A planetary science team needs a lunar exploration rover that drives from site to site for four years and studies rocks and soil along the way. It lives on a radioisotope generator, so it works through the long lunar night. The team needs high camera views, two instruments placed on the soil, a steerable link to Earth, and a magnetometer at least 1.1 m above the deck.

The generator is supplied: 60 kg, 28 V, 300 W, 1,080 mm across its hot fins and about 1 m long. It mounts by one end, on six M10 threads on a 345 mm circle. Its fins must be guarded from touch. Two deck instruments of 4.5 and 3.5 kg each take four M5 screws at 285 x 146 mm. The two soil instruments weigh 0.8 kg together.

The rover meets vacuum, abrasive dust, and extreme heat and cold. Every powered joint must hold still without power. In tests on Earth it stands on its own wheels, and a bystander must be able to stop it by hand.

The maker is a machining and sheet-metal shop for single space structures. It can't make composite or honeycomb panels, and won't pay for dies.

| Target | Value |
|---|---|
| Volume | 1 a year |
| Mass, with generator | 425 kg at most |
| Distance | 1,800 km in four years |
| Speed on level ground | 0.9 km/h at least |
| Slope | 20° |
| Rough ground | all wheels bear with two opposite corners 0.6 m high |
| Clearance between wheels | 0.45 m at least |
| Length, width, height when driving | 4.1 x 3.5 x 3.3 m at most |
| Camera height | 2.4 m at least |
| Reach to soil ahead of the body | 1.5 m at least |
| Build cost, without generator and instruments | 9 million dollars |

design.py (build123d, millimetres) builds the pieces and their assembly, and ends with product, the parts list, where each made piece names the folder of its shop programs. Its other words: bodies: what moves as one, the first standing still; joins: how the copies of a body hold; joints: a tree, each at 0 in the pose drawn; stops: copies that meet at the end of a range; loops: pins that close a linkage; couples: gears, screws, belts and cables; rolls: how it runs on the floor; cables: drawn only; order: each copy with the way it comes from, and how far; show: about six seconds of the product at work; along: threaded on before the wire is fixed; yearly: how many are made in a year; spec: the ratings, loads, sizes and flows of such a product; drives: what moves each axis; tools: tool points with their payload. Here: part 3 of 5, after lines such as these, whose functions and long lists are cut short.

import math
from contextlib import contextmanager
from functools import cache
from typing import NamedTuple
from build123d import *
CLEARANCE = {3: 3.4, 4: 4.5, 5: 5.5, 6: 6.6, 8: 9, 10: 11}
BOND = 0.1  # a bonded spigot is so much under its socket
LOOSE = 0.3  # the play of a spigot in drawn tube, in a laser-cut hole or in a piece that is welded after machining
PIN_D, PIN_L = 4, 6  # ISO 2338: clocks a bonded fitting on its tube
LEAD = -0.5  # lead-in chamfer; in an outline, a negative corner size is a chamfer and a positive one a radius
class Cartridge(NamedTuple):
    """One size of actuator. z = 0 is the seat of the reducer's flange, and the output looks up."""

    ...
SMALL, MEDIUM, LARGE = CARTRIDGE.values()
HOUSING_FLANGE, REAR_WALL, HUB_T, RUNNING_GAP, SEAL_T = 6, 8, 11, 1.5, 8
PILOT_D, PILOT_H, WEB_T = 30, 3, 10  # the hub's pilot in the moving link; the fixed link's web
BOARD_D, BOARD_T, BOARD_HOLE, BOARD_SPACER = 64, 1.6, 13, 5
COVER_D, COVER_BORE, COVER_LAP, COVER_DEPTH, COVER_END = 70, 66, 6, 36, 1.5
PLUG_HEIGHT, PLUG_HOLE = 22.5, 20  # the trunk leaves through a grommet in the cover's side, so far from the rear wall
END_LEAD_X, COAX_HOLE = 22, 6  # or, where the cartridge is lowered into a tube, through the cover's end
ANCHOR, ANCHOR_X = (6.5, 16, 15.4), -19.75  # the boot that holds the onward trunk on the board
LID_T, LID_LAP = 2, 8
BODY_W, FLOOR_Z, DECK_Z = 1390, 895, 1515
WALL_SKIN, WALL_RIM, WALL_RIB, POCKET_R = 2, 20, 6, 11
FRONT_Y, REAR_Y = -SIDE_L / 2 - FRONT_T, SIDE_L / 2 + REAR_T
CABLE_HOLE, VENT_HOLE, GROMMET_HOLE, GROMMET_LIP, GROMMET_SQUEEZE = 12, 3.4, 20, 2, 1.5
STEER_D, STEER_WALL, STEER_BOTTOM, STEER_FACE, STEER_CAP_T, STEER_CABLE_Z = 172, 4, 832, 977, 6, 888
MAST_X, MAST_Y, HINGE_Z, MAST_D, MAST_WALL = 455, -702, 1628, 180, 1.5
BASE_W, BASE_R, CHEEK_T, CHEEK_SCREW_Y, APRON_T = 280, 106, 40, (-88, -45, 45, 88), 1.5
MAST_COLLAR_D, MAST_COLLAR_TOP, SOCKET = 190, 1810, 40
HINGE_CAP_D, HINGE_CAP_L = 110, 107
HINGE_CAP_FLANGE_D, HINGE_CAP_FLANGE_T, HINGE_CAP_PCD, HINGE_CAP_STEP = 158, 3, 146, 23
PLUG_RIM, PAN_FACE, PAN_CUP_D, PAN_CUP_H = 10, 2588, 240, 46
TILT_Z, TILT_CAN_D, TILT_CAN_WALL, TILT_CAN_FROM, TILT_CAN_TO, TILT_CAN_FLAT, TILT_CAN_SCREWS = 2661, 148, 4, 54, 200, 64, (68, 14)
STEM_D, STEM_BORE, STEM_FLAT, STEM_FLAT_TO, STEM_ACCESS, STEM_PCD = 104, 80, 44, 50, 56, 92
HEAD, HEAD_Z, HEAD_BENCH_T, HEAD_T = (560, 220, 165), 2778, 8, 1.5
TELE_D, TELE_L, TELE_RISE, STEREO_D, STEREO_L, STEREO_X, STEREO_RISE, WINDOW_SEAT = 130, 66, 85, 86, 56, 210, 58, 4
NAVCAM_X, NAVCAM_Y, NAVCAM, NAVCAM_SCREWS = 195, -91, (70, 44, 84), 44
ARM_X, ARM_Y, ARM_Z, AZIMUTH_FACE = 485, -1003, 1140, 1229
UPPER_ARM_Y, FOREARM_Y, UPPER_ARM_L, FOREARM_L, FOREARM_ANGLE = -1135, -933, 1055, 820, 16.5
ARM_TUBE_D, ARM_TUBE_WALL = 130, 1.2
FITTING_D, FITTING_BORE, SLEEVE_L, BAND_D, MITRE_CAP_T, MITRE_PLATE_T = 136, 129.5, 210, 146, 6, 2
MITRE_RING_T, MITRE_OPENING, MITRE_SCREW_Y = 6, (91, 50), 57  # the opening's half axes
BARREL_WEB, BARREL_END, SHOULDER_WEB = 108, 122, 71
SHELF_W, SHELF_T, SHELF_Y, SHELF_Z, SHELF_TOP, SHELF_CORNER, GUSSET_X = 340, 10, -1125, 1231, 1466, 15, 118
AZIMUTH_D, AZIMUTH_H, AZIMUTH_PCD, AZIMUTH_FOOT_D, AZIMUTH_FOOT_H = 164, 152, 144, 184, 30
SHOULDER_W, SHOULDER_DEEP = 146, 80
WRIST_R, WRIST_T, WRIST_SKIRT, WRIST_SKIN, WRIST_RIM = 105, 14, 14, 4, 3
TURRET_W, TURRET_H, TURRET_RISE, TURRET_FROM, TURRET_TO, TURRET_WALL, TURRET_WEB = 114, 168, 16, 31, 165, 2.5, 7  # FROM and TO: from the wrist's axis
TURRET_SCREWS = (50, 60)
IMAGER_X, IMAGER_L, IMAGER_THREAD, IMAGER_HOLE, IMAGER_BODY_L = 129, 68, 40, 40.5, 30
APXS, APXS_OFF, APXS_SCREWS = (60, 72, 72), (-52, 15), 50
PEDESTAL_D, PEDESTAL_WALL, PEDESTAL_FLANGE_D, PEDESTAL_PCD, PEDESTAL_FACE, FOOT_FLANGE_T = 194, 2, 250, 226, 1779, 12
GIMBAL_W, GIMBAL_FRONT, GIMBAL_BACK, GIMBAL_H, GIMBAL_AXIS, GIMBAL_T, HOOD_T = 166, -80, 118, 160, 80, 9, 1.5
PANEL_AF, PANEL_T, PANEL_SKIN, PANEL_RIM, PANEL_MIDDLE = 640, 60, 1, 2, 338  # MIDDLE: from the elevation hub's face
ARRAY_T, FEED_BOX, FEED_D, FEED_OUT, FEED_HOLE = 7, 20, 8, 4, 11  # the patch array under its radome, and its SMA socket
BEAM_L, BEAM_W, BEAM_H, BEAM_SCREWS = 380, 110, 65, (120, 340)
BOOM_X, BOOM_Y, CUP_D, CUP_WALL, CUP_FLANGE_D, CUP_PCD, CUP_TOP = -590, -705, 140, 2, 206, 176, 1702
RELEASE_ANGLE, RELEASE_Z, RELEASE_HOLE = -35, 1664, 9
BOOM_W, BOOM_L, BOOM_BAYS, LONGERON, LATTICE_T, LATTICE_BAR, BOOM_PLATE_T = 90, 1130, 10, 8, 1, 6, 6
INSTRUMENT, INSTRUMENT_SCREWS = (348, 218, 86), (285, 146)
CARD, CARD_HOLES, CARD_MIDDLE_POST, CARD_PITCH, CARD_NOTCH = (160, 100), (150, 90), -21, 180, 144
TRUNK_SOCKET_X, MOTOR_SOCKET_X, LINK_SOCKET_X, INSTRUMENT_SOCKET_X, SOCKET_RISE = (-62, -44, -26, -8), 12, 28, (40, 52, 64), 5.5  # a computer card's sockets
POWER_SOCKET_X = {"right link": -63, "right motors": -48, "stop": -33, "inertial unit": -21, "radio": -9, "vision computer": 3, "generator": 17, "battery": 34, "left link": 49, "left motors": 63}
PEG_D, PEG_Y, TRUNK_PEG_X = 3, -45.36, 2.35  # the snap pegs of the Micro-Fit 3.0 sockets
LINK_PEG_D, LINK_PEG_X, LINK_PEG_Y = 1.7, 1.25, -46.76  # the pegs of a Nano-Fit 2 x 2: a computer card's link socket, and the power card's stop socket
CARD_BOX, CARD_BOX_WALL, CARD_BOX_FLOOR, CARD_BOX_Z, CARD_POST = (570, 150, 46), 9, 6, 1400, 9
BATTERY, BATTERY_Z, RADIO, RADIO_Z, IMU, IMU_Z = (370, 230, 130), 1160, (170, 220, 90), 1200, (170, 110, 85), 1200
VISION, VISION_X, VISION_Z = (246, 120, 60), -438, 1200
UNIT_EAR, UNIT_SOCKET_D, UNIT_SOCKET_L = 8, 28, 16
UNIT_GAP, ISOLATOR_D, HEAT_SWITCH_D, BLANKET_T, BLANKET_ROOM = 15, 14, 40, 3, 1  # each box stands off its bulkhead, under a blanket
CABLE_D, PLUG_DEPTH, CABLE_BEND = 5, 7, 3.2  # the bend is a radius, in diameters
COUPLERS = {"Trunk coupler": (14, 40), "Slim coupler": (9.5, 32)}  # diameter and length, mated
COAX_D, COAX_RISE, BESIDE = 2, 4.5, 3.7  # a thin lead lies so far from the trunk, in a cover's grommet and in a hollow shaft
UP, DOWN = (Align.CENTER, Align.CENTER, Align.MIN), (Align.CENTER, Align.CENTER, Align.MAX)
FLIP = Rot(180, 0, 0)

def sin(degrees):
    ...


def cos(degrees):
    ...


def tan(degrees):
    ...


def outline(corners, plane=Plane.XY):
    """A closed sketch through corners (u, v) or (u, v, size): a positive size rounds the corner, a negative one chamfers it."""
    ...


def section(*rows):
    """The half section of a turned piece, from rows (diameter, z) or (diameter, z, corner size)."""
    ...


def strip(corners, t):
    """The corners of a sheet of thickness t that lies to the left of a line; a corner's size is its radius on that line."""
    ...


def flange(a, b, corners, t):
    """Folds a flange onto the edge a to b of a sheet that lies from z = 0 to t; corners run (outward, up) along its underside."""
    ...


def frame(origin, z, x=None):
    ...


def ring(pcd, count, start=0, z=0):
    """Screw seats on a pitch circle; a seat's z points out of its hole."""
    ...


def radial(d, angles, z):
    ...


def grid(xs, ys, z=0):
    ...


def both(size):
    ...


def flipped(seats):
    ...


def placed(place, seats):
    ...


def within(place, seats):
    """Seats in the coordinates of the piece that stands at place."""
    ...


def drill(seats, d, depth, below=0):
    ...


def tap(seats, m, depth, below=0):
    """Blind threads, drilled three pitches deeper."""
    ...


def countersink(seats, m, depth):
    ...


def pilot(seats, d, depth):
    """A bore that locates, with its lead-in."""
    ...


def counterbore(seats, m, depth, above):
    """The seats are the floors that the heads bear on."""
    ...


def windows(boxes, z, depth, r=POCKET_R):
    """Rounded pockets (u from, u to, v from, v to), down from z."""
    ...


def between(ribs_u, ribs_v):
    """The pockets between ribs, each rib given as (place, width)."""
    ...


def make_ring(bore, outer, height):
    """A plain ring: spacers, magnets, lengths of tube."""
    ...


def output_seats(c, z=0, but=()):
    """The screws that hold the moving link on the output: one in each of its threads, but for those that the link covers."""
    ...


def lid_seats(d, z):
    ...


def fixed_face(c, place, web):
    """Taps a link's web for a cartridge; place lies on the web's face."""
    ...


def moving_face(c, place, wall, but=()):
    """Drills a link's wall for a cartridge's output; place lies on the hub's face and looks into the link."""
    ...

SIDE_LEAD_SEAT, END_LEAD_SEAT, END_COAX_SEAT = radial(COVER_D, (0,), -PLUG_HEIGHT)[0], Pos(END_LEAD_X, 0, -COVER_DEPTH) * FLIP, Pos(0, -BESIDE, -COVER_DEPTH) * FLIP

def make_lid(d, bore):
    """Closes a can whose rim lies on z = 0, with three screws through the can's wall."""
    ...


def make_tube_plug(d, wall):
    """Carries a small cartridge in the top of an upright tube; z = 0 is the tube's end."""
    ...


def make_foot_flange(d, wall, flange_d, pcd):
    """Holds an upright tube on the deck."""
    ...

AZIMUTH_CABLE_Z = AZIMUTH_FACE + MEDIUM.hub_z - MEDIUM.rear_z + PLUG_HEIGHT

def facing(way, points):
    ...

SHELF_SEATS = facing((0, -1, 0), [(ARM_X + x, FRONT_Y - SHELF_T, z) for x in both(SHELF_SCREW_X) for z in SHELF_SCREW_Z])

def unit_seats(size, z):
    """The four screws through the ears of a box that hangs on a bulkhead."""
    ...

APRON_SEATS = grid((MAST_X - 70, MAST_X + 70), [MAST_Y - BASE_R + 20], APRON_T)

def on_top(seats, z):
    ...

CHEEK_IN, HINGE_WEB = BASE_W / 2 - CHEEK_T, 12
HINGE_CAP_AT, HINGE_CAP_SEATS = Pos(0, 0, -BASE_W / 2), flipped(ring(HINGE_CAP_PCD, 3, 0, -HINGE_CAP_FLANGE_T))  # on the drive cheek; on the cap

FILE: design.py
@cache
def make_mast_apron():
    with BuildPart() as apron:
        with Locations((0, 2 * APRON_T, 0)):
            Box(2 * CHEEK_IN - 1, 32, APRON_T, align=(Align.CENTER, Align.MIN, Align.MIN))
        flange((0.5 - CHEEK_IN, 2 * APRON_T), (CHEEK_IN - 0.5, 2 * APRON_T), [(2 * APRON_T, 0, 2 * APRON_T), (2 * APRON_T, HINGE_Z - DECK_Z)], APRON_T)
        drill(within(Pos(MAST_X, MAST_Y - BASE_R), APRON_SEATS), CLEARANCE[4], APRON_T)
    return apron.part


@cache
def make_hinge_cap():
    mouth, bore, t = LARGE.housing_d + 1, LARGE.stator_d + 7, HINGE_CAP_FLANGE_T
    with BuildPart() as cap:
        revolve(section((mouth, 0, LEAD), (HINGE_CAP_FLANGE_D, 0, LEAD), (HINGE_CAP_FLANGE_D, -t, LEAD), (mouth + 4, -t), (mouth + 4, -HINGE_CAP_STEP, LEAD), (HINGE_CAP_D, -HINGE_CAP_STEP),
                        (HINGE_CAP_D, -HINGE_CAP_L, 4), (0, -HINGE_CAP_L), (0, 2 - HINGE_CAP_L), (bore, 2 - HINGE_CAP_L, 2), (bore, 2.5 - HINGE_CAP_STEP, LEAD), (mouth, 2.5 - HINGE_CAP_STEP)), Axis.Z)
        drill(HINGE_CAP_SEATS, CLEARANCE[4], t)
    return cap.part


MAST_TUBE_FROM, MAST_TUBE_TO = MAST_COLLAR_TOP - SOCKET, PAN_FACE - RUNNING_GAP - PLUG_RIM
CAN_SEATS = flipped(grid([TILT_CAN_SCREWS[0]], both(TILT_CAN_SCREWS[1])))
TILT_AT = frame((0, 0, TILT_Z - PAN_FACE), (-1, 0, 0), (0, 0, -1))  # on the pan cup; z runs along the tilt axis, x is down
TILT_CABLE_R, TILT_CABLE_HOLE, TILT_COUPLER_AT = 55.5, 10.2, 30


@cache
def make_pan_cup():
    floor = SMALL.link_wall
    with BuildPart() as cup:
        revolve(section((PILOT_D, 0, LEAD), (MAST_D + 4, 0), (PAN_CUP_D, PAN_CUP_H - 22, 20), (PAN_CUP_D, PAN_CUP_H, LEAD), (PAN_CUP_D - 6, PAN_CUP_H, LEAD),
                        (PAN_CUP_D - 6, PAN_CUP_H - 21, 17), (MAST_D + 12, floor), (PILOT_D, floor)), Axis.Z)
        with Locations((PAN_CUP_D / 2, 0, floor)):  # the gap that the tilt can lies in
            Box(PAN_CUP_D - 2 * TILT_CAN_FROM + 4, TILT_CAN_D + 2, PAN_CUP_H, align=UP, mode=Mode.SUBTRACT)
        drill(output_seats(SMALL, floor), CLEARANCE[4], floor)
        countersink(CAN_SEATS, 5, floor)
    return cup.part


@cache
def make_tilt_can():
    seat, inside, neck, clear = -STEM_FLAT - SMALL.stand, TILT_CAN_D - 2 * TILT_CAN_WALL, 2 * TILT_CAN_FLAT - 6, -PAN_CUP_D / 2 - 2
    with BuildPart() as can:
        revolve(section((SMALL.flange_d + 4, -TILT_CAN_FROM, LEAD), (TILT_CAN_D, -TILT_CAN_FROM, -1), (TILT_CAN_D, -TILT_CAN_TO, LEAD), (inside, -TILT_CAN_TO, LEAD), (inside, clear - 3),
                        (neck, clear - 3), (neck, seat - WEB_T), (SMALL.housing_d, seat - WEB_T), (SMALL.housing_d, seat, LEAD), (SMALL.flange_d + 4, seat)), Axis.Z)
        with Locations((TILT_CAN_FLAT, 0, clear)):  # the flat that lies on the pan cup
            Box(TILT_CAN_D, TILT_CAN_D, -clear, align=(Align.MIN, Align.CENTER, Align.MIN), mode=Mode.SUBTRACT)
        fixed_face(SMALL, Pos(0, 0, seat), WEB_T)
        tap(within(TILT_AT, CAN_SEATS), 5, 13, SMALL.link_wall)
        drill([Pos(TILT_CABLE_R, 0, -TILT_CAN_FROM)], TILT_CABLE_HOLE, -seat + WEB_T - TILT_CAN_FROM)
        drill(lid_seats(TILT_CAN_D, LID_LAP / 2 - TILT_CAN_TO), CLEARANCE[3], 9)
    return can.part


STEM_FACE = frame((STEM_FLAT, 0, 0), (-1, 0, 0), (0, 0, -1))
STEM_H = HEAD_Z - TILT_Z


def head_stem_section():
    return section((0, -STEM_D / 2), (STEM_D, -STEM_D / 2, STEM_D / 2), (STEM_D, STEM_H, LEAD), (STEM_BORE, STEM_H, LEAD), (STEM_BORE, 58), (STEM_BORE - 20, 48), (STEM_BORE - 20, -10), (0, -10))


@cache
def make_head_stem():
    with BuildPart() as stem:
        revolve(head_stem_section(), Axis.Z)
        with Locations((STEM_FLAT, 0, STEM_FLAT_TO)):
            Box(STEM_D, STEM_D, 2 * STEM_D, align=(Align.MIN, Align.CENTER, Align.MAX), mode=Mode.SUBTRACT)
        drill([frame((-STEM_D / 2, 0, 0), (-1, 0, 0))], STEM_ACCESS, STEM_D / 2 + STEM_FLAT - SMALL.link_wall)
        moving_face(SMALL, STEM_FACE, SMALL.link_wall)
        tap(ring(STEM_PCD, 4, 45, STEM_H), 5, 14)
    return stem.part


BENCH = (HEAD[0] - 2 * HEAD_T, HEAD[1] - 2 * HEAD_T)
HOOD_SEATS = [frame((x, s * HEAD[1] / 2, HEAD_BENCH_T / 2), (0, s, 0)) for x in (-250, -80, 80, 250) for s in (-1, 1)]
HEAD_CAMERAS = [(0, TELE_RISE, TELE_D, TELE_L), *((x, STEREO_RISE, STEREO_D, STEREO_L) for x in both(STEREO_X))]
CAMERA_SCREWS = (120, 64)  # between the screws under the telephoto camera and under a colour camera


@cache
def make_head_bench():
    with BuildPart() as bench:
        with BuildSketch():
            RectangleRounded(*BENCH, 4)
        extrude(amount=HEAD_BENCH_T)
        windows([(s * 72, s * 160, -BENCH[1] / 2 + 14, BENCH[1] / 2 - 14) for s in (-1, 1)], HEAD_BENCH_T, HEAD_BENCH_T - 2)
        drill([Pos(0, 0, HEAD_BENCH_T)], STEM_BORE - 20, HEAD_BENCH_T)
        countersink(ring(STEM_PCD, 4, 45, HEAD_BENCH_T), 5, HEAD_BENCH_T)
        drill(grid(both(CAMERA_SCREWS[0] / 2), both(40), HEAD_BENCH_T), CLEARANCE[4], HEAD_BENCH_T)
        for s in (-1, 1):
            drill(grid([s * STEREO_X + x for x in both(CAMERA_SCREWS[1] / 2)], (0, 40), HEAD_BENCH_T), CLEARANCE[4], HEAD_BENCH_T)
            countersink(grid([s * NAVCAM_X + x for x in both(NAVCAM_SCREWS / 2)], [NAVCAM_Y], HEAD_BENCH_T), 4, HEAD_BENCH_T)
            drill([Pos(s * NAVCAM_X, NAVCAM_Y, HEAD_BENCH_T)], CABLE_HOLE, HEAD_BENCH_T)
        tap(HOOD_SEATS, 3, 8, HEAD_T)
    return bench.part


HOOD_AT = Pos(0, 0, HEAD[2]) * Rot(0, 180, 0)  # on the bench


@cache
def make_head_hood():
    r = 2 * HEAD_T
    x, y = HEAD[0] / 2 - r, HEAD[1] / 2 - r
    corners = [(-x, -y), (x, -y), (x, y), (-x, y)]
    with BuildPart() as hood:
        extrude(outline(corners), amount=HEAD_T)
        for a, b in zip(corners, corners[1:] + corners[:1]):
            flange(a, b, [(r, 0, r), (r, HEAD[2])], HEAD_T)
        with Locations(*grid(both(x + r / 2), both(HEAD[1] / 2 - HEAD_T / 2), r + HEAD_T)):  # the long walls close the corners
            Box(r, HEAD_T, HEAD[2] - r - HEAD_T, align=UP)
        drill(within(HOOD_AT, HOOD_SEATS), CLEARANCE[3], HEAD_T)
        for x, rise, d, _ in HEAD_CAMERAS:
            drill(within(HOOD_AT, [frame((x, -HEAD[1] / 2, rise), (0, -1, 0))]), d - 10, HEAD_T)
    return hood.part


@cache
def make_lens_shade(d, length):
    with BuildPart() as shade:
        revolve(section((d - 18, -HEAD_T), (d - 10.3, -HEAD_T, -0.3), (d - 10.3, 0), (d, 0), (d, length - 14), (d - 6, length - 14), (d - 6, length, LEAD), (d - 12, length, LEAD),
                        (d - 12, WINDOW_SEAT), (d - 18, WINDOW_SEAT)), Axis.Z)
    return shade.part


@cache
def make_head_camera(rise, d, screws, rows):
    """A camera on two feet, z = 0 on the bench, looking along -y."""
    side, front = d - 26, -HEAD[1] / 2 + 5
    with BuildPart() as camera:
        with Locations((0, 15, rise - HEAD_BENCH_T)):
            Box(side, 110, side)
        with Locations(frame((0, -40, rise - HEAD_BENCH_T), (0, -1, 0))):
            Cylinder(side / 2 - 4, -40 - front, align=UP)
        with Locations(*grid(both(screws / 2), [sum(rows) / 2])):
            Box(20, rows[1] - rows[0] + 16, rise - HEAD_BENCH_T, align=UP)
        drill(flipped(grid(both(screws / 2), rows)), 4, 12)
    return camera.part


@cache
def make_navcam():
    """z = 0 is its top, and it looks along -y; it has threads on top and at the back."""
    wide, deep, high = NAVCAM
    with BuildPart() as camera:
        Box(wide, deep, high, align=DOWN)
        with Locations((0, -deep / 2 - 14, -high / 2 - 6)):
            Box(52, 28, 52)
        with Locations(frame((0, -deep / 2 - 28, -high / 2 - 6), (0, -1, 0))):
            Cylinder(20, 26, align=UP)
        drill(grid(both(NAVCAM_SCREWS / 2), [0]), 4, 10)
        drill(facing((0, 1, 0), [(0, deep / 2, z - high / 2 - 6) for z in both(NAVCAM_SCREWS / 2)]), 4, 10)
    return camera.part


@cache
def make_lens(d):
    with BuildPart() as lens:
        revolve(section((0, 0), (d, 0), (d, d / 4, d / 5), (0, d / 4)), Axis.Z)
    return lens.part


# ================================================================ arm
SHELF_FRONT = FRONT_Y - SHELF_T - SHELF_Y
AZIMUTH_SEAT = AZIMUTH_FACE + MEDIUM.stand - SHELF_Z - SHELF_T  # the web's lower face over the can's foot
AZIMUTH_CABLE_SEATS = radial(AZIMUTH_D, (90,), AZIMUTH_CABLE_Z - SHELF_Z - SHELF_T)
SHELF_BACK_AT = frame((ARM_X, FRONT_Y, SHELF_Z), (0, -1, 0), (1, 0, 0))


@cache
def make_shelf_back():
    with BuildPart() as plate:
        Box(SHELF_W, SHELF_TOP - SHELF_Z, SHELF_T, align=(Align.CENTER, Align.MIN, Align.MIN))
        fillet(plate.edges().filter_by(Axis.Z).group_by(Axis.Y)[-1], SHELF_CORNER)
        drill(within(SHELF_BACK_AT, SHELF_SEATS), CLEARANCE[8], SHELF_T)
        drill([Pos(0, AZIMUTH_CABLE_Z - SHELF_Z, SHELF_T)], 130, SHELF_T)
    return plate.part


@cache
def make_shelf():
    with BuildPart() as plate:
        with Locations((0, SHELF_Y - ARM_Y, 0)):
            Box(2 * GUSSET_X + 3 * SHELF_T, SHELF_FRONT, SHELF_T, align=(Align.CENTER, Align.MIN, Align.MIN))
        Hole(MEDIUM.flange_d / 2 + 3)
        countersink(flipped(ring(AZIMUTH_PCD, 6)), 6, SHELF_T)
    return plate.part


@cache
def make_gusset():
    high, reach = SHELF_TOP - SHELF_Z - SHELF_T - 5, SHELF_FRONT - 5
    with BuildPart() as plate:
        extrude(outline([(0, 0), (reach, 0), (reach, 10), (10, high), (0, high)]), amount=SHELF_T / 2, both=True)
    return plate.part


@cache
def make_azimuth_can():
    inside, recess = AZIMUTH_D - 6, MEDIUM.flange_d + 6
    with BuildPart() as can:
        revolve(section((recess, 0, LEAD), (AZIMUTH_FOOT_D, 0, LEAD), (AZIMUTH_FOOT_D, AZIMUTH_FOOT_H, -1), (AZIMUTH_D, AZIMUTH_FOOT_H), (AZIMUTH_D, AZIMUTH_H, LEAD), (inside, AZIMUTH_H, LEAD),
                        (inside, AZIMUTH_SEAT + WEB_T), (MEDIUM.housing_d, AZIMUTH_SEAT + WEB_T), (MEDIUM.housing_d, AZIMUTH_SEAT, LEAD), (recess, AZIMUTH_SEAT)), Axis.Z)
        fixed_face(MEDIUM, frame((0, 0, AZIMUTH_SEAT), (0, 0, -1), (0, 1, 0)), WEB_T)
        tap(flipped(ring(AZIMUTH_PCD, 6)), 6, 17)
        drill(AZIMUTH_CABLE_SEATS, PLUG_HOLE, 5)
        drill(lid_seats(AZIMUTH_D, AZIMUTH_H - LID_LAP / 2), CLEARANCE[3], 5)
    return can.part


SHOULDER_FACE = frame((0, UPPER_ARM_Y + SHOULDER_WEB + LARGE.stand - ARM_Y, ARM_Z - AZIMUTH_FACE), (0, -1, 0), (0, 0, 1))  # on the shoulder bracket
AZIMUTH_OUT = frame((0, 0, 0), (0, 0, -1), (0, 1, 0))
SHOULDER_COVERS, APXS_COVERS = (4, 8), (4,)  # the outputs' threads under the bracket's web and under the spectrometer


@cache
def make_shoulder_bracket():
    """z = 0 is its face on the azimuth hub."""
    y, drop = SHOULDER_FACE.position.Y, AZIMUTH_FACE - ARM_Z
    with BuildPart() as bracket:
        Box(SHOULDER_W, SHOULDER_DEEP, MEDIUM.link_wall, align=DOWN)
        half = SHOULDER_W / 2
        extrude(outline([(drop, -half), (drop, half), (-half, half, half), (-half, -half, half)], Plane(SHOULDER_FACE)), amount=HINGE_WEB, dir=(0, 1, 0))
        pilot([SHOULDER_FACE], LARGE.housing_d, HINGE_WEB)
        fixed_face(LARGE, SHOULDER_FACE, HINGE_WEB)
        moving_face(MEDIUM, AZIMUTH_OUT, MEDIUM.link_wall, SHOULDER_COVERS)
    return bracket.part


def point():
    """Cuts a piece that runs up z to a right-angled point on the origin, with its ridge along y."""
    for s in (-1, 1):
        split(bisect_by=Plane((0, 0, 0), z_dir=(s, 0, 1)))


SLEEVE_PIN_SEAT = radial(FITTING_D, (0,), SLEEVE_L - SOCKET / 2)[0]


def sleeve_section():
    return section((ARM_TUBE_D + LOOSE, SLEEVE_L, LEAD), (FITTING_D, SLEEVE_L, LEAD), (FITTING_D, 0), (FITTING_BORE, 0), (FITTING_BORE, SLEEVE_L - SOCKET), (ARM_TUBE_D + LOOSE, SLEEVE_L - SOCKET))


@cache
def make_sleeve():
    """Takes an arm tube; with a barrel and a mitre ring it is the fitting at the end of a link."""
    with BuildPart() as sleeve:
        revolve(sleeve_section(), Axis.Z)
        point()
        drill([SLEEVE_PIN_SEAT], PIN_D + BOND, 6)
    return sleeve.part


def drive_barrel_section():
    band = BARREL_END - 26
    return section((FITTING_BORE, 0), (FITTING_D, 0), (FITTING_D, band), (BAND_D, band, LEAD), (BAND_D, BARREL_END, -1), (BAND_D - 8, BARREL_END, LEAD), (BAND_D - 8, BARREL_WEB),
                   (SMALL.housing_d, BARREL_WEB, LEAD), (SMALL.housing_d, BARREL_WEB - 7), (FITTING_BORE, BARREL_WEB - 7))


@cache
def make_drive_barrel():
    with BuildPart() as barrel:
        revolve(drive_barrel_section(), Axis.Z)
        point()
        fixed_face(SMALL, Pos(0, 0, BARREL_WEB), 7)
    return barrel.part


ELBOW_SPAN = FOREARM_Y - UPPER_ARM_Y
ELBOW_WEB = ELBOW_SPAN - BARREL_WEB - SMALL.stand


def elbow_barrel_section():
    end, floor = ELBOW_SPAN - BARREL_END - RUNNING_GAP, ELBOW_WEB - SMALL.link_wall
    return section((FITTING_BORE, 0), (FITTING_D, 0), (FITTING_D, end - 8), (BAND_D, end - 8, LEAD), (BAND_D, end, -1), (BAND_D - 16, end), (SMALL.flange_d + 10, ELBOW_WEB),
                   (PILOT_D, ELBOW_WEB, LEAD), (PILOT_D, floor), (FITTING_BORE, floor))


@cache
def make_elbow_barrel():
    with BuildPart() as barrel:
        revolve(elbow_barrel_section(), Axis.Z)
        point()
        drill(output_seats(SMALL, ELBOW_WEB), CLEARANCE[4], SMALL.link_wall)
    return barrel.part


def shoulder_barrel_section():
    floor = SHOULDER_WEB - LARGE.link_wall
    return section((FITTING_BORE, 0), (FITTING_D, 0), (FITTING_D, SHOULDER_WEB, LEAD), (PILOT_D, SHOULDER_WEB, LEAD), (PILOT_D, floor), (FITTING_BORE, floor))


@cache
def make_shoulder_barrel():
    with BuildPart() as barrel:
        revolve(shoulder_barrel_section(), Axis.Z)
        point()
        drill(output_seats(LARGE, SHOULDER_WEB), CLEARANCE[5], LARGE.link_wall)
    return barrel.part


MITRE = (FITTING_D / 2 / cos(45), FITTING_D / 2)


def oval(half_axes):
    with BuildSketch() as sketch:
        Ellipse(*half_axes)
    return sketch.sketch


def mitre_seats(z):
    return grid([0], both(MITRE_SCREW_Y), z)


@cache
def make_mitre_ring():
    """Frames the way to a fitting's screws or driver board, and takes the screws of its cover."""
    with BuildPart() as piece:
        extrude(oval(MITRE), amount=MITRE_RING_T)
        extrude(oval(MITRE_OPENING), amount=MITRE_RING_T, mode=Mode.SUBTRACT)
        drill(mitre_seats(MITRE_RING_T), 3, MITRE_RING_T)
    return piece.part


@cache
def make_mitre_cap():
    """Closes a fitting with a motor in it, whose cover stands up into the cap."""
    with BuildPart() as cap:
        extrude(oval(MITRE), amount=MITRE_CAP_T)
        extrude(oval(MITRE_OPENING), amount=MITRE_CAP_T - 1.5, mode=Mode.SUBTRACT)
        countersink(mitre_seats(MITRE_CAP_T), 3, MITRE_CAP_T)
    return cap.part


@cache
def make_mitre_plate():
    with BuildPart() as plate:
        extrude(oval(MITRE), amount=MITRE_PLATE_T)
        drill(mitre_seats(MITRE_PLATE_T), CLEARANCE[3], MITRE_PLATE_T)
    return plate.part


TURRET_CUP_L = SMALL.link_wall + SMALL.stand - RUNNING_GAP
TURRET_CASE_L = TURRET_TO - TURRET_FROM - TURRET_CUP_L - RUNNING_GAP
TURRET_TOP = TURRET_RISE + TURRET_H / 2
TURRET_CUP_AT = frame((TURRET_FROM, 0, WRIST_T + TURRET_W / 2), (1, 0, 0), (0, 1, 0))  # on the wrist plate; z is the turret's axis, and x is up
TURRET_CASE_AT = TURRET_CUP_AT * Pos(0, 0, TURRET_CUP_L + RUNNING_GAP)
TURRET_SEATS = flipped(grid([TURRET_SCREWS[0]], both(TURRET_SCREWS[1]), WRIST_T - WRIST_SKIN))
TURRET_LID_SEATS = placed(Pos(TURRET_RISE, 0, TURRET_CASE_L + LID_T), grid(both(TURRET_H / 2 - 5), both(TURRET_W / 2 - 5)))
IMAGER_SEAT = frame((TURRET_TOP, 0, IMAGER_X - TURRET_TO + TURRET_CASE_L), (1, 0, 0))  # on the turret case

APXS_SEATS = flipped(grid([0], both(APXS_SCREWS / 2)))


def wrist_outline(inset, z):
    r, end, corner = WRIST_R - inset, TURRET_FROM + TURRET_CUP_L - inset, POCKET_R + WRIST_RIM - inset
    return outline([(end, -r, corner), (end, r, corner), (-r, r, r), (-r, -r, r)], Plane.XY.offset(z))


@cache
def make_wrist_plate():
    """z = 0 is its face on the wrist's hub; it carries the X-ray spectrometer and the turret."""
    back = WRIST_T - WRIST_SKIN
    with BuildPart() as plate:
        extrude(wrist_outline(0, -WRIST_SKIRT), amount=WRIST_SKIRT + WRIST_T, dir=(0, 0, 1))
        extrude(wrist_outline(WRIST_RIM, -WRIST_SKIRT), amount=WRIST_SKIRT + back, dir=(0, 0, 1), mode=Mode.SUBTRACT)
        Cylinder(SMALL.hub_d / 2 + 3, back, align=UP)
        pilot([FLIP], PILOT_D, WRIST_T)
        counterbore(output_seats(SMALL, SMALL.link_wall, APXS_COVERS), 4, SMALL.link_wall, WRIST_T)
        drill(TURRET_SEATS, CLEARANCE[5], WRIST_SKIN)
        drill(placed(Pos(*APXS_OFF, back), APXS_SEATS), CLEARANCE[4], WRIST_SKIN)
    return plate.part


def turret_outline():
    with BuildSketch() as sketch:
        with Locations((TURRET_RISE, 0)):
            RectangleRounded(TURRET_H, TURRET_W, 6)
    return sketch.sketch


@cache
def make_turret_cup():
    """The end of the imager's case that stands still on the wrist plate."""
    wall = SMALL.link_wall
    with BuildPart() as cup:
        extrude(turret_outline(), amount=TURRET_CUP_L)
        windows([(TURRET_TOP - TURRET_H + TURRET_WALL, TURRET_TOP - TURRET_WALL, 8 - TURRET_W / 2, TURRET_W / 2 - TURRET_WALL)], TURRET_CUP_L, TURRET_CUP_L - wall, 16)
        moving_face(SMALL, Pos(0, 0, wall) * FLIP, wall)
        drill(within(TURRET_CUP_AT, TURRET_SEATS), 5, 16, WRIST_SKIN)
    return cup.part


@cache
def make_turret_case():
    """Turns with the imager; the turret's actuator lies inside it."""
    with BuildPart() as case:
        extrude(turret_outline(), amount=TURRET_CASE_L)
        windows([(TURRET_TOP - TURRET_H + TURRET_WALL, TURRET_TOP - TURRET_WALL, *both(TURRET_W / 2 - TURRET_WALL))], TURRET_CASE_L, TURRET_CASE_L - TURRET_WEB, 16)
        pilot([FLIP], SMALL.housing_d, TURRET_WEB)
        fixed_face(SMALL, FLIP, TURRET_WEB)
        drill([IMAGER_SEAT], IMAGER_HOLE, TURRET_WALL)
        tap(TURRET_LID_SEATS, 3, 8, LID_T)
    return case.part


@cache
def make_turret_lid():
    with BuildPart() as lid:
        extrude(turret_outline(), amount=LID_T)
        drill(on_top(TURRET_LID_SEATS, LID_T), CLEARANCE[3], LID_T)
    return lid.part


@cache
def make_imager():
    """z = 0 is the seat of its flange; the threaded body goes into the turret case."""
    with BuildPart() as imager:
        revolve(section((0, -IMAGER_BODY_L), (IMAGER_THREAD, -IMAGER_BODY_L, -1), (IMAGER_THREAD, 0), (64, 0), (64, 16), (56, 20), (56, 38), (94, 56), (94, IMAGER_L), (80, IMAGER_L),
                        (62, IMAGER_L - 10), (0, IMAGER_L - 10)), Axis.Z)
    return imager.part


@cache
def make_apxs():
    with BuildPart() as case:
        Box(*APXS, align=UP)
        chamfer(case.edges().filter_by(Axis.X), 3)
        drill(APXS_SEATS, 4, 10)
    return case.part


@cache
def make_apxs_nose():
    with BuildPart() as nose:
        revolve(section((0, 0), (66, 0), (66, 24, -2), (52, 24), (52, 48, -2), (36, 48), (36, 42), (0, 42)), Axis.Z)
    return nose.part


# ================================================================ antenna
PEDESTAL_TOP = PEDESTAL_FACE - RUNNING_GAP - PLUG_RIM
ELEVATION_FACE = frame((0, GIMBAL_BACK, GIMBAL_AXIS), (0, 1, 0), (0, 0, -1))
GIMBAL_ANGLE = strip([(GIMBAL_FRONT + 4, 0), (GIMBAL_BACK, 0), (GIMBAL_BACK, GIMBAL_H - 4)], GIMBAL_T)
GIMBAL_SEATS = [frame((s * (GIMBAL_W / 2 + HOOD_T), y, z), (s, 0, 0)) for s in (-1, 1) for y, z in ((GIMBAL_BACK - GIMBAL_T / 2, 30), (GIMBAL_BACK - GIMBAL_T / 2, 120), (-30, GIMBAL_T / 2))]
GIMBAL_LOOP = [(0, 0, 22), (-68, 0, 22), (-68, GIMBAL_BACK + HOUSING_FLANGE + SMALL.rear_z - PLUG_HEIGHT, 22)]  # the trunk's way on the bracket


@cache
def make_gimbal_bracket():
    """A length of angle."""
    t = GIMBAL_T
    with BuildPart() as bracket:
        extrude(outline(GIMBAL_ANGLE, Plane.YZ), amount=GIMBAL_W / 2, both=True)
        drill([ELEVATION_FACE], SMALL.housing_d, t)
        fixed_face(SMALL, ELEVATION_FACE, t)
        drill([FLIP], PILOT_D, t)
        drill(output_seats(SMALL, t), CLEARANCE[SMALL.out_m], t)
        tap(GIMBAL_SEATS, 3, 8, HOOD_T)
    return bracket.part


HOOD_RISE = GIMBAL_H - 12
HOOD_SLOPE = HOOD_RISE / sin(45)
GIMBAL_HOOD_AT = frame((0, GIMBAL_FRONT, 12), (0, 1, -1), (1, 0, 0))  # its z points in from the sloping face, its y down the slope


@cache
def make_gimbal_hood():
    r = 2 * HOOD_T
    x, top = GIMBAL_W / 2 + HOOD_T - r, GIMBAL_BACK - GIMBAL_FRONT - HOOD_RISE
    with BuildPart() as hood:
        extrude(outline([(-x, 0), (-x, -HOOD_SLOPE + 2), (x, -HOOD_SLOPE + 2), (x, 0)]), amount=HOOD_T)
        flange((-x, -HOOD_SLOPE + 2), (x, -HOOD_SLOPE + 2), [(2, 0, r), (2 + top * cos(45), top * sin(45))], HOOD_T)
        for a, b in (((x, -HOOD_SLOPE + 2), (x, 0)), ((-x, 0), (-x, -HOOD_SLOPE + 2))):
            flange(a, b, [(r, 0, r), (r, r + 1)], HOOD_T)
        side = [(0, r), (2 - HOOD_SLOPE, r), (2 - HOOD_SLOPE, r + 2), (-HOOD_SLOPE - top * cos(45) + 2, top * sin(45) + 2),
                (-(GIMBAL_BACK - GIMBAL_FRONT - 12) * cos(45), (GIMBAL_BACK - GIMBAL_FRONT + 12) * sin(45)), (0, 12 / cos(45))]
        for s in (-1, 1):
            extrude(outline(side, Plane.YZ.offset(s * GIMBAL_W / 2)), amount=HOOD_T, dir=(s, 0, 0))
        drill(within(GIMBAL_HOOD_AT, GIMBAL_SEATS), CLEARANCE[3], HOOD_T)
    return hood.part


BEAM_SEATS = [frame((-PANEL_T / 2 - 6, y, z), (-1, 0, 0)) for y in both(BEAM_W / 2 - 20) for z in BEAM_SCREWS]
PANEL_AT = frame((-PANEL_T / 2, 0, PANEL_MIDDLE), (1, 0, 0), (0, 0, 1))  # on the beam, whose z is the elevation axis and whose x is the antenna's line of sight


@cache
def make_antenna_beam():
    top, low, t = -PANEL_T / 2, -PANEL_T / 2 - BEAM_H, SMALL.link_wall
    with BuildPart() as beam:
        extrude(outline([(low, 0), (PANEL_T / 2 + 4, 0), (PANEL_T / 2 + 4, t), (top, t), (top, BEAM_L), (low, BEAM_L)], Plane.XZ), amount=BEAM_W / 2, both=True)
        with BuildSketch(Plane((low, 0, (BEAM_L + t - 3) / 2), x_dir=(0, 0, 1), z_dir=(1, 0, 0))):
            RectangleRounded(BEAM_L - t - 3, BEAM_W - 6, POCKET_R)
        extrude(amount=BEAM_H - 6, mode=Mode.SUBTRACT)
        moving_face(SMALL, Location(), t)
        drill(BEAM_SEATS, CLEARANCE[5], 6)
    return beam.part


PANEL_INSIDE = PANEL_AF / 2 - PANEL_RIM - BOND


def octagon(half, z, amount):
    with BuildSketch(Plane.XY.offset(z)) as sketch:
        RegularPolygon(half, 8, major_radius=False, rotation=22.5)
    extrude(sketch.sketch, amount=amount)


@cache
def make_panel_back():
    with BuildPart() as skin:
        octagon(PANEL_AF / 2, 0, PANEL_SKIN)
        drill(on_top(within(PANEL_AT, BEAM_SEATS), PANEL_SKIN), CLEARANCE[5], PANEL_SKIN)
    return skin.part


@cache
def make_panel_face():
    """The patch array with its radome and ground plane. Its socket looks through the rim, along the elevation axis; z = 0 is the rim's top."""
    middle = PANEL_SKIN - PANEL_T / 2
    with BuildPart() as array:
        octagon(PANEL_AF / 2, 0, PANEL_SKIN)
        octagon(PANEL_INSIDE, 0, -ARRAY_T)
        with Locations((-PANEL_INSIDE, 0, 0)):
            Box(FEED_BOX, FEED_BOX, FEED_BOX / 2 - middle, align=(Align.MIN, Align.CENTER, Align.MAX))
        with Locations(frame((-PANEL_INSIDE, 0, middle), (-1, 0, 0))):
            Cylinder(FEED_D / 2, PANEL_AF / 2 + FEED_OUT - PANEL_INSIDE, align=UP)
    return array.part


@cache
def make_panel_core():
    with BuildPart() as core:
        octagon(PANEL_INSIDE, 0, PANEL_T - 2 * PANEL_SKIN - ARRAY_T)
        with Locations((-PANEL_INSIDE, 0, 0)):
            Box(2 * FEED_BOX + 2, FEED_BOX + 2, PANEL_T, align=UP, mode=Mode.SUBTRACT)
        drill(flipped(on_top(within(PANEL_AT, BEAM_SEATS), 0)), 5, 12)
    return core.part


@cache
def make_panel_rim(feed):
    """One side of the octagon, along z, with its outer face at x = 0."""
    outer, inner = PANEL_AF / 2 * tan(22.5), (PANEL_AF / 2 - PANEL_RIM) * tan(22.5)
    with BuildPart() as rim:
        extrude(outline([(0, -outer), (0, outer), (-PANEL_RIM, inner), (-PANEL_RIM, -inner)], Plane.XZ), amount=PANEL_T / 2 - PANEL_SKIN, both=True)
        if feed:
            drill([frame((0, 0, 0), (1, 0, 0))], FEED_HOLE, PANEL_RIM)
    return rim.part


# ================================================================ boom and deck instruments
LONGERON_AT = BOOM_W / 2 - LATTICE_T - LONGERON / 2


@cache
def make_cup_lid():
    spigot = CUP_D - 2 * CUP_WALL - LOOSE
    with BuildPart() as lid:
        revolve(section((CABLE_HOLE, 0), (CUP_D, 0, LEAD), (CUP_D, -3), (spigot, -3), (spigot, -14, LEAD), (CABLE_HOLE, -14)), Axis.Z)
        drill(grid(both(LONGERON_AT), both(LONGERON_AT)), CLEARANCE[4], 14)
    return lid.part


@cache
def make_longeron():
    with BuildPart() as rod:
        Box(LONGERON, LONGERON, BOOM_L, align=UP)
        tap([FLIP, Pos(0, 0, BOOM_L)], 4, 13)
    return rod.part


@cache
def make_lattice():
    """One face of the boom: a batten and two crossed diagonals in each bay."""
    wide, bay = BOOM_W - 2 * LATTICE_T, (BOOM_L - LATTICE_BAR) / BOOM_BAYS
    u, v = wide / 2 - LONGERON, (bay - LATTICE_BAR) / 2
    du, dv = LATTICE_BAR / 2 * math.hypot(u, v) / v, LATTICE_BAR / 2 * math.hypot(u, v) / u
    with BuildPart() as lattice:
        Box(wide, BOOM_L, LATTICE_T, align=(Align.CENTER, Align.MIN, Align.MIN))
        for s in (-1, 1):
            for corners in ([(s * du, 0, 1), (s * u, dv - v, 1), (s * u, v - dv, 1)], [(0, s * dv, 1), (du - u, s * v, 1), (u - du, s * v, 1)]):
                opening = outline(corners)
                extrude([Pos(0, LATTICE_BAR / 2 + (k + 0.5) * bay) * opening.face() for k in range(BOOM_BAYS)], amount=LATTICE_T, dir=(0, 0, 1), mode=Mode.SUBTRACT)
    return lattice.part


@cache
def make_boom_plate():
    with BuildPart() as plate:
        with BuildSketch():
            RectangleRounded(BOOM_W + 4, BOOM_W + 4, 5)
        extrude(amount=BOOM_PLATE_T)
        Hole(CABLE_HOLE / 2)
        countersink(grid(both(LONGERON_AT), both(LONGERON_AT), BOOM_PLATE_T), 4, BOOM_PLATE_T)
        drill(grid(both(20), [0], BOOM_PLATE_T), CLEARANCE[4], BOOM_PLATE_T)
    return plate.part


@cache
def make_magnetometer():
    with BuildPart() as sensor:
        revolve(section((0, 0), (78, 0), (78, 8), (68, 8), (68, 26), (74, 26), (74, 34), (68, 34), (68, 54, 10), (0, 54)), Axis.Z)
        drill(flipped(grid(both(20), [0])), 4, 10)
    return sensor.part


@cache
def make_boom_release():
    """The pin puller on the side of the boom's cup."""
    with BuildPart() as puller:
        Box(36, 30, 64, align=(Align.MIN, Align.CENTER, Align.CENTER))
        with Locations((36, 0, 12)):
            Cylinder(11, 14, align=UP, rotation=(0, 90, 0))
        with Locations((3 - CUP_D / 2, 0, 0)):
            Cylinder(CUP_D / 2 + BOND, 70, mode=Mode.SUBTRACT)
    return puller.part


def instrument_case():
    Box(*INSTRUMENT, align=UP)
    drill(flipped(grid(both(INSTRUMENT_SCREWS[0] / 2), both(INSTRUMENT_SCREWS[1] / 2))), 5, 14)


@cache
def make_spectrometer():
    with BuildPart() as box:
        instrument_case()
        windows(between([(-160, 8), (-85, 8), (-10, 8), (65, 8), (160, 8)], [(-95, 8), (-10, 8), (95, 8)])[2:], INSTRUMENT[2], 5, 4)
        windows([(-156, -89, -91, -14)], INSTRUMENT[2], 5, 4)
        with Locations((-120, 40, INSTRUMENT[2])):
            Sphere(20)
    return box.part


@cache
def make_ion_analyser():
    top = INSTRUMENT[2]
    with BuildPart() as box:
        instrument_case()
        windows([(-75, -50, -95, 95), *((-160, -100, v, v + 40) for v in (-95, -45, 5, 55))], top, 6, 4)
        for x, y, d in ((40, 20, 110), (130, -60, 60)):
            drill([Pos(x, y, top)], d, 8)
            with Locations((x, y, top - 8)):
                Cylinder(d / 4, 12, align=UP)
    return box.part


@cache
def make_reflector():
    with BuildPart() as knob:
        revolve(section((0, 0), (50, 0), (50, 26, 20), (0, 26)), Axis.Z)
    return knob.part


# ================================================================ electronics
CARD_AT = [Pos(k * CARD_PITCH, 0, CARD_BOX_FLOOR + CARD_POST) for k in (-1, 0, 1)]  # in the card box: right computer, power, left computer
CARD_SEATS = [*grid(both(CARD_HOLES[0] / 2), both(CARD_HOLES[1] / 2), BOARD_T), Pos(0, CARD_MIDDLE_POST, BOARD_T)]
CARD_LID_SEATS = grid((-270, -90, 90, 270), both(CARD_BOX[1] / 2 - CARD_BOX_WALL / 2), CARD_BOX[2] + LID_T)


@cache
def make_card(trunks, sockets):
    with BuildPart() as card:
        with BuildSketch():
            RectangleRounded(*CARD, 3)
        extrude(amount=BOARD_T)
        drill(CARD_SEATS, 3.2, BOARD_T)
        drill(grid([*sockets, *(x + dx for x in trunks for dx in both(TRUNK_PEG_X))], [PEG_Y], BOARD_T), PEG_D, BOARD_T)
    return card.part


@cache
def make_computer_card():
    with BuildPart() as card:
        add(make_card(TRUNK_SOCKET_X, INSTRUMENT_SOCKET_X))
        drill(grid([LINK_SOCKET_X + dx for dx in both(LINK_PEG_X)], [LINK_PEG_Y], BOARD_T), LINK_PEG_D, BOARD_T)
    return card.part


@cache
def make_power_card():
    with BuildPart() as card:
        add(make_card((), tuple(POWER_SOCKET_X[name] for name in ("right link", "inertial unit", "radio", "vision computer", "left link"))))
        drill(grid([POWER_SOCKET_X["stop"] + dx for dx in both(LINK_PEG_X)], [LINK_PEG_Y], BOARD_T), LINK_PEG_D, BOARD_T)
    return card.part


@cache
def make_card_box():
    long, wide, high = CARD_BOX
    with BuildPart() as box:
        Box(long, wide, high, align=UP)
        Box(long + 50, wide, UNIT_EAR, align=UP)
        windows([(CARD_BOX_WALL - long / 2, long / 2 - CARD_BOX_WALL, CARD_BOX_WALL - wide / 2, wide / 2 - CARD_BOX_WALL)], high, high - CARD_BOX_FLOOR)
        drill(unit_seats(CARD_BOX, UNIT_EAR), CLEARANCE[5], UNIT_EAR)
        drill([card * seat for card in CARD_AT for seat in CARD_SEATS], 3, high)
        tap(CARD_LID_SEATS, 3, 8, LID_T)
        with Locations(*placed(Pos(0, -wide / 2), CARD_AT)):  # the ways out for each card's cables
            Box(CARD_NOTCH, 3 * CARD_BOX_WALL, high, align=UP, mode=Mode.SUBTRACT)
    return box.part


@cache
def make_card_lid():
    with BuildPart() as lid:
        Box(*CARD_BOX[:2], LID_T, align=UP)
        drill(on_top(CARD_LID_SEATS, LID_T), CLEARANCE[3], LID_T)
    return lid.part


@cache
def make_unit(size):
    """A bought box with two ears and a socket underneath."""
    with BuildPart() as unit:
        Box(*size, align=UP)
        chamfer(unit.edges().group_by(Axis.Z)[-1], 3)
        Box(size[0] + 50, size[1], UNIT_EAR, align=UP)
        with Locations(frame((0, -size[1] / 2, size[2] / 2), (0, -1, 0))):
            Cylinder(UNIT_SOCKET_D / 2, UNIT_SOCKET_L, align=UP)
        drill(unit_seats(size, UNIT_EAR), CLEARANCE[5], UNIT_EAR)
    return unit.part


@cache
def make_blanket(size, slot):
    """A hood over a box, taped to the bulkhead at z = 0; the leads leave by a slot underneath, whose flaps are not drawn"""
    long, wide, high = size[0] + 50 + 2 * BLANKET_ROOM, size[1] + 2 * BLANKET_ROOM, UNIT_GAP + size[2] + BLANKET_ROOM
    with BuildPart() as hood:
        Box(long + 2 * BLANKET_T, wide + 2 * BLANKET_T, high + BLANKET_T, align=UP)
        fillet(hood.edges().group_by(Axis.Z)[-1] + hood.edges().filter_by(Axis.Z), BLANKET_T)
        Box(long, wide, high, align=UP, mode=Mode.SUBTRACT)
        with Locations((0, -wide / 2, 0)):
            Box(slot, 4 * BLANKET_T, UNIT_GAP + (size[2] + UNIT_SOCKET_D) / 2 + BLANKET_ROOM, align=UP, mode=Mode.SUBTRACT)
    return hood.part


UNIT_SLOT = UNIT_SOCKET_D + 2 * BLANKET_ROOM
BLANKETS = {"Card box blanket": ((*CARD_BOX[:2], CARD_BOX[2] + 2 * LID_T), 2 * CARD_PITCH + CARD_NOTCH), "Battery blanket": (BATTERY, UNIT_SLOT), "Radio blanket": (RADIO, UNIT_SLOT),
            "Inertial unit blanket": (IMU, UNIT_SLOT), "Vision computer blanket": (VISION, UNIT_SLOT)}
GENERATOR_SOCKET_ENDS = (-22, 34)


@cache
def make_generator_socket():
    """A feed-through, with the generator's plug in it; z = 0 is the outer face of the wall."""
    inner, outer = GENERATOR_SOCKET_ENDS
    with BuildPart() as socket:
        revolve(section((0, inner), (22, inner), (22, 0), (30, 0), (30, 3), (20, 3), (20, 8), (26, 8), (26, 24), (14, outer), (0, outer)), Axis.Z)
    return socket.part


@cache
def make_stop_button():
    """z = 0 is the outer face of the panel."""
    with BuildPart() as button:
        revolve(section((0, -45), (22, -45), (22, 0), (30, 0), (30, 8), (22, 8), (22, 18), (40, 18), (40, 32, 8), (0, 32)), Axis.Z)
    return button.part


# ================================================================ tubes, plugs, flanges and lids of one pattern
def tube_of(d, wall, length):
    return make_ring(d - 2 * wall, d, length)


def make_mast_tube():
    return tube_of(MAST_D, MAST_WALL, MAST_TUBE_TO - MAST_TUBE_FROM)


def make_arm_tube(link):
    """The holes for the two fittings' pins lie in one line."""
    length = link - 2 * (SLEEVE_L - SOCKET)
    with BuildPart() as tube:
        add(tube_of(ARM_TUBE_D, ARM_TUBE_WALL, length))
        drill([radial(ARM_TUBE_D, (0,), z)[0] for z in (SOCKET / 2, length - SOCKET / 2)], PIN_D + BOND, 3)
    return tube.part


def make_upper_arm_tube():
    return make_arm_tube(UPPER_ARM_L)


def make_forearm_tube():
    return make_arm_tube(FOREARM_L)


def make_pedestal_tube():
    return tube_of(PEDESTAL_D, PEDESTAL_WALL, PEDESTAL_TOP - DECK_Z - FOOT_FLANGE_T)


def make_cup_tube():
    foot = DECK_Z + FOOT_FLANGE_T
    with BuildPart() as tube:
        add(tube_of(CUP_D, CUP_WALL, CUP_TOP - 3 - foot))
        drill(radial(CUP_D, (RELEASE_ANGLE,), RELEASE_Z - foot), RELEASE_HOLE, 2 * CUP_WALL)
    return tube.part


def make_mast_plug():
    return make_tube_plug(MAST_D, MAST_WALL)


def make_pedestal_plug():
    return make_tube_plug(PEDESTAL_D, PEDESTAL_WALL)


def make_pedestal_flange():
    return make_foot_flange(PEDESTAL_D, PEDESTAL_WALL, PEDESTAL_FLANGE_D, PEDESTAL_PCD)


def make_cup_flange():
    return make_foot_flange(CUP_D, CUP_WALL, CUP_FLANGE_D, CUP_PCD)


def make_steering_lid():
    return make_lid(STEER_D, STEER_D - 2 * STEER_WALL)


def make_azimuth_lid():
    return make_lid(AZIMUTH_D, AZIMUTH_D - 6)


def make_tilt_lid():
    return make_lid(TILT_CAN_D, TILT_CAN_D - 2 * TILT_CAN_WALL)


# ================================================================ putting it together
PLACES, BODIES, ORDER = {}, {"body": []}, [[]]
JOINS, JOINTS, COUPLES, DRIVES, LOOPS, STOPS, CABLES, WHEELS = [], [], [], [], [], [], [], []
X, Y, Z = Vector(1, 0, 0), Vector(0, 1, 0), Vector(0, 0, 1)


def xyz(vector):
    return [round(v, 5) for v in vector]


def axis(place):
    return place.z_axis.direction


def spot(place, x=0, y=0, z=0):
    return (place * Pos(x, y, z)).position


def named(piece, place, body):
    PLACES.setdefault(piece, []).append(place)
    BODIES.setdefault(body, []).append(f"{piece}-{len(PLACES[piece])}")
    return BODIES[body][-1]


def step(copies, way, travel):
    """way: where the copies come from, or a list of straight moves from their place outward."""
    ORDER[-1].append({"put": copies, **({} if way is None else {"path": [xyz(move) for move in way]} if isinstance(way, list) else {"from": xyz(way), "travel": travel})})
    return copies


def put(piece, place, body, way=None, travel=60, on=(), by=None):
    """Adds one copy at this step of the assembly, joined by "by" to the copies that it goes on."""
    copy = step([named(piece, place, body)], way, travel)[0]
    JOINS.extend([copy, other, by] for other in on)
    return copy


def put_all(items, way=None, travel=60):
    return step([named(*item) for item in items], way, travel)


def screw(kind, m, length, seats, body, deep=0, then=()):
    """deep: how far down among other pieces the heads lie; then: the further moves that take them out of there."""
    ways, travel = {}, length + 2 + deep
    for seat in seats:
        ways.setdefault(tuple(xyz(axis(seat))), []).append(named(f"{kind} screw M{m}x{length}", seat, body))
    for way, copies in ways.items():
        step(copies, [Vector(way) * travel, *then] if then else Vector(way), travel)


@contextmanager
def group(name, way, travel=200):
    ORDER.append([])
    yield
    steps = ORDER.pop()
    ORDER[-1].append({"group": name, "steps": steps})
    step(["@" + name], way, travel)


def hinge(name, on, moves, at, about, **more):
    JOINTS.append({"name": name, "type": "hinge", "on": on, "moves": moves, "at": xyz(at), "axis": xyz(about), **more})


def bearing(name, place, outer_body, inner_body, way, travel=40):
    return put_all([(f"{name} outer ring", place, outer_body), (f"{name} inner ring", place, inner_body)], way, travel)


def pressed(*pairs):
    JOINS.extend([*pair, "press"] for pair in pairs)


def cable(*legs, d=CABLE_D, finish="white plastic"):
    """Each leg is (body, corner, corner, ...); the corners are rounded to the cable's bend radius."""
    corners, through = [(leg[0], Vector(point)) for leg in legs for point in leg[1:]], []
    ways = [(b - a).normalized() for (_, a), (_, b) in zip(corners, corners[1:])]
    for (body, point), a, b in zip(corners, ways[:1] + ways, ways + ways[-1:]):
        reach = CABLE_BEND * d * tan(a.get_angle(b) / 2)
        through += [[body, xyz(point - a * reach), xyz(a)], [body, xyz(point + b * reach), xyz(b)]] if reach > 0.01 else [[body, xyz(point), xyz(a)]]
    CABLES.append({"d": d, "finish": finish, "through": through})


class Fitted(NamedTuple):
    """An actuator in its place."""

    c: Cartridge
    seat: Location
    hub: Location
    fixed: str
    moving: str

    def side(self, *reach):
        """The trunk from its pads on the board out through the cover's side."""
        return (self.fixed, *(spot(self.seat, r, 0, self.c.rear_z - PLUG_HEIGHT) for r in (BOARD_D / 2 - PLUG_DEPTH, *reach)))

    def end(self, reach):
        """The same, out through the cover's end."""
        return (self.fixed, *(spot(self.seat, END_LEAD_X, 0, z) for z in (self.c.board_z - BOARD_T - 0.1, self.c.rear_z - COVER_DEPTH - reach)))

    def bore(self):
        """The trunk from its anchor on the board into the hollow shaft, and from there to the seal in the hub."""
        z = self.c.rear_z - COVER_DEPTH + COVER_END + CABLE_D / 2 + 0.8
        return (self.fixed, spot(self.seat, ANCHOR_X + ANCHOR[0] / 2 + 0.1, 0, z), spot(self.seat, 0, 0, z)), (self.moving, spot(self.hub, 0, 0, -4))

    def side_coax(self, reach, x):
        """A coax in through the cover's side grommet, past the board, and along the hollow shaft at x to the hub."""
        z = self.c.rear_z - PLUG_HEIGHT - COAX_RISE
        return (self.fixed, spot(self.seat, reach, 0, z), spot(self.seat, x, 0, z)), (self.moving, spot(self.seat, x, 0, self.c.hub_z - 4))

    def end_coax(self):
        """A coax straight through the cover's end and the hollow shaft."""
        return (self.fixed, spot(self.seat, 0, -BESIDE, self.c.output_ring_z)), (self.moving, spot(self.seat, 0, -BESIDE, self.c.hub_z - 4))


def backward(*legs):
    return [(leg[0], *leg[:0:-1]) for leg in legs[::-1]]


def bush(piece, place, body, wall):
    put(piece, place, body, axis(place), 10, [wall], "press")


def coupler(piece, start, toward, skip, body, way, travel=60):
    """On a straight run of trunk, so far from its start. Gives its two ends."""
    along = (toward - start).normalized()
    put(piece, frame(start + along * skip, along), body, way, travel)
    return start + along * skip, start + along * (skip + COUPLERS[piece][1])


SIDE_FED, COAX_FED = (("Cover grommet", SIDE_LEAD_SEAT),), (("Coax grommet", SIDE_LEAD_SEAT),)
END_FED = (("Cover grommet", END_LEAD_SEAT), ("Coax bush", END_COAX_SEAT))
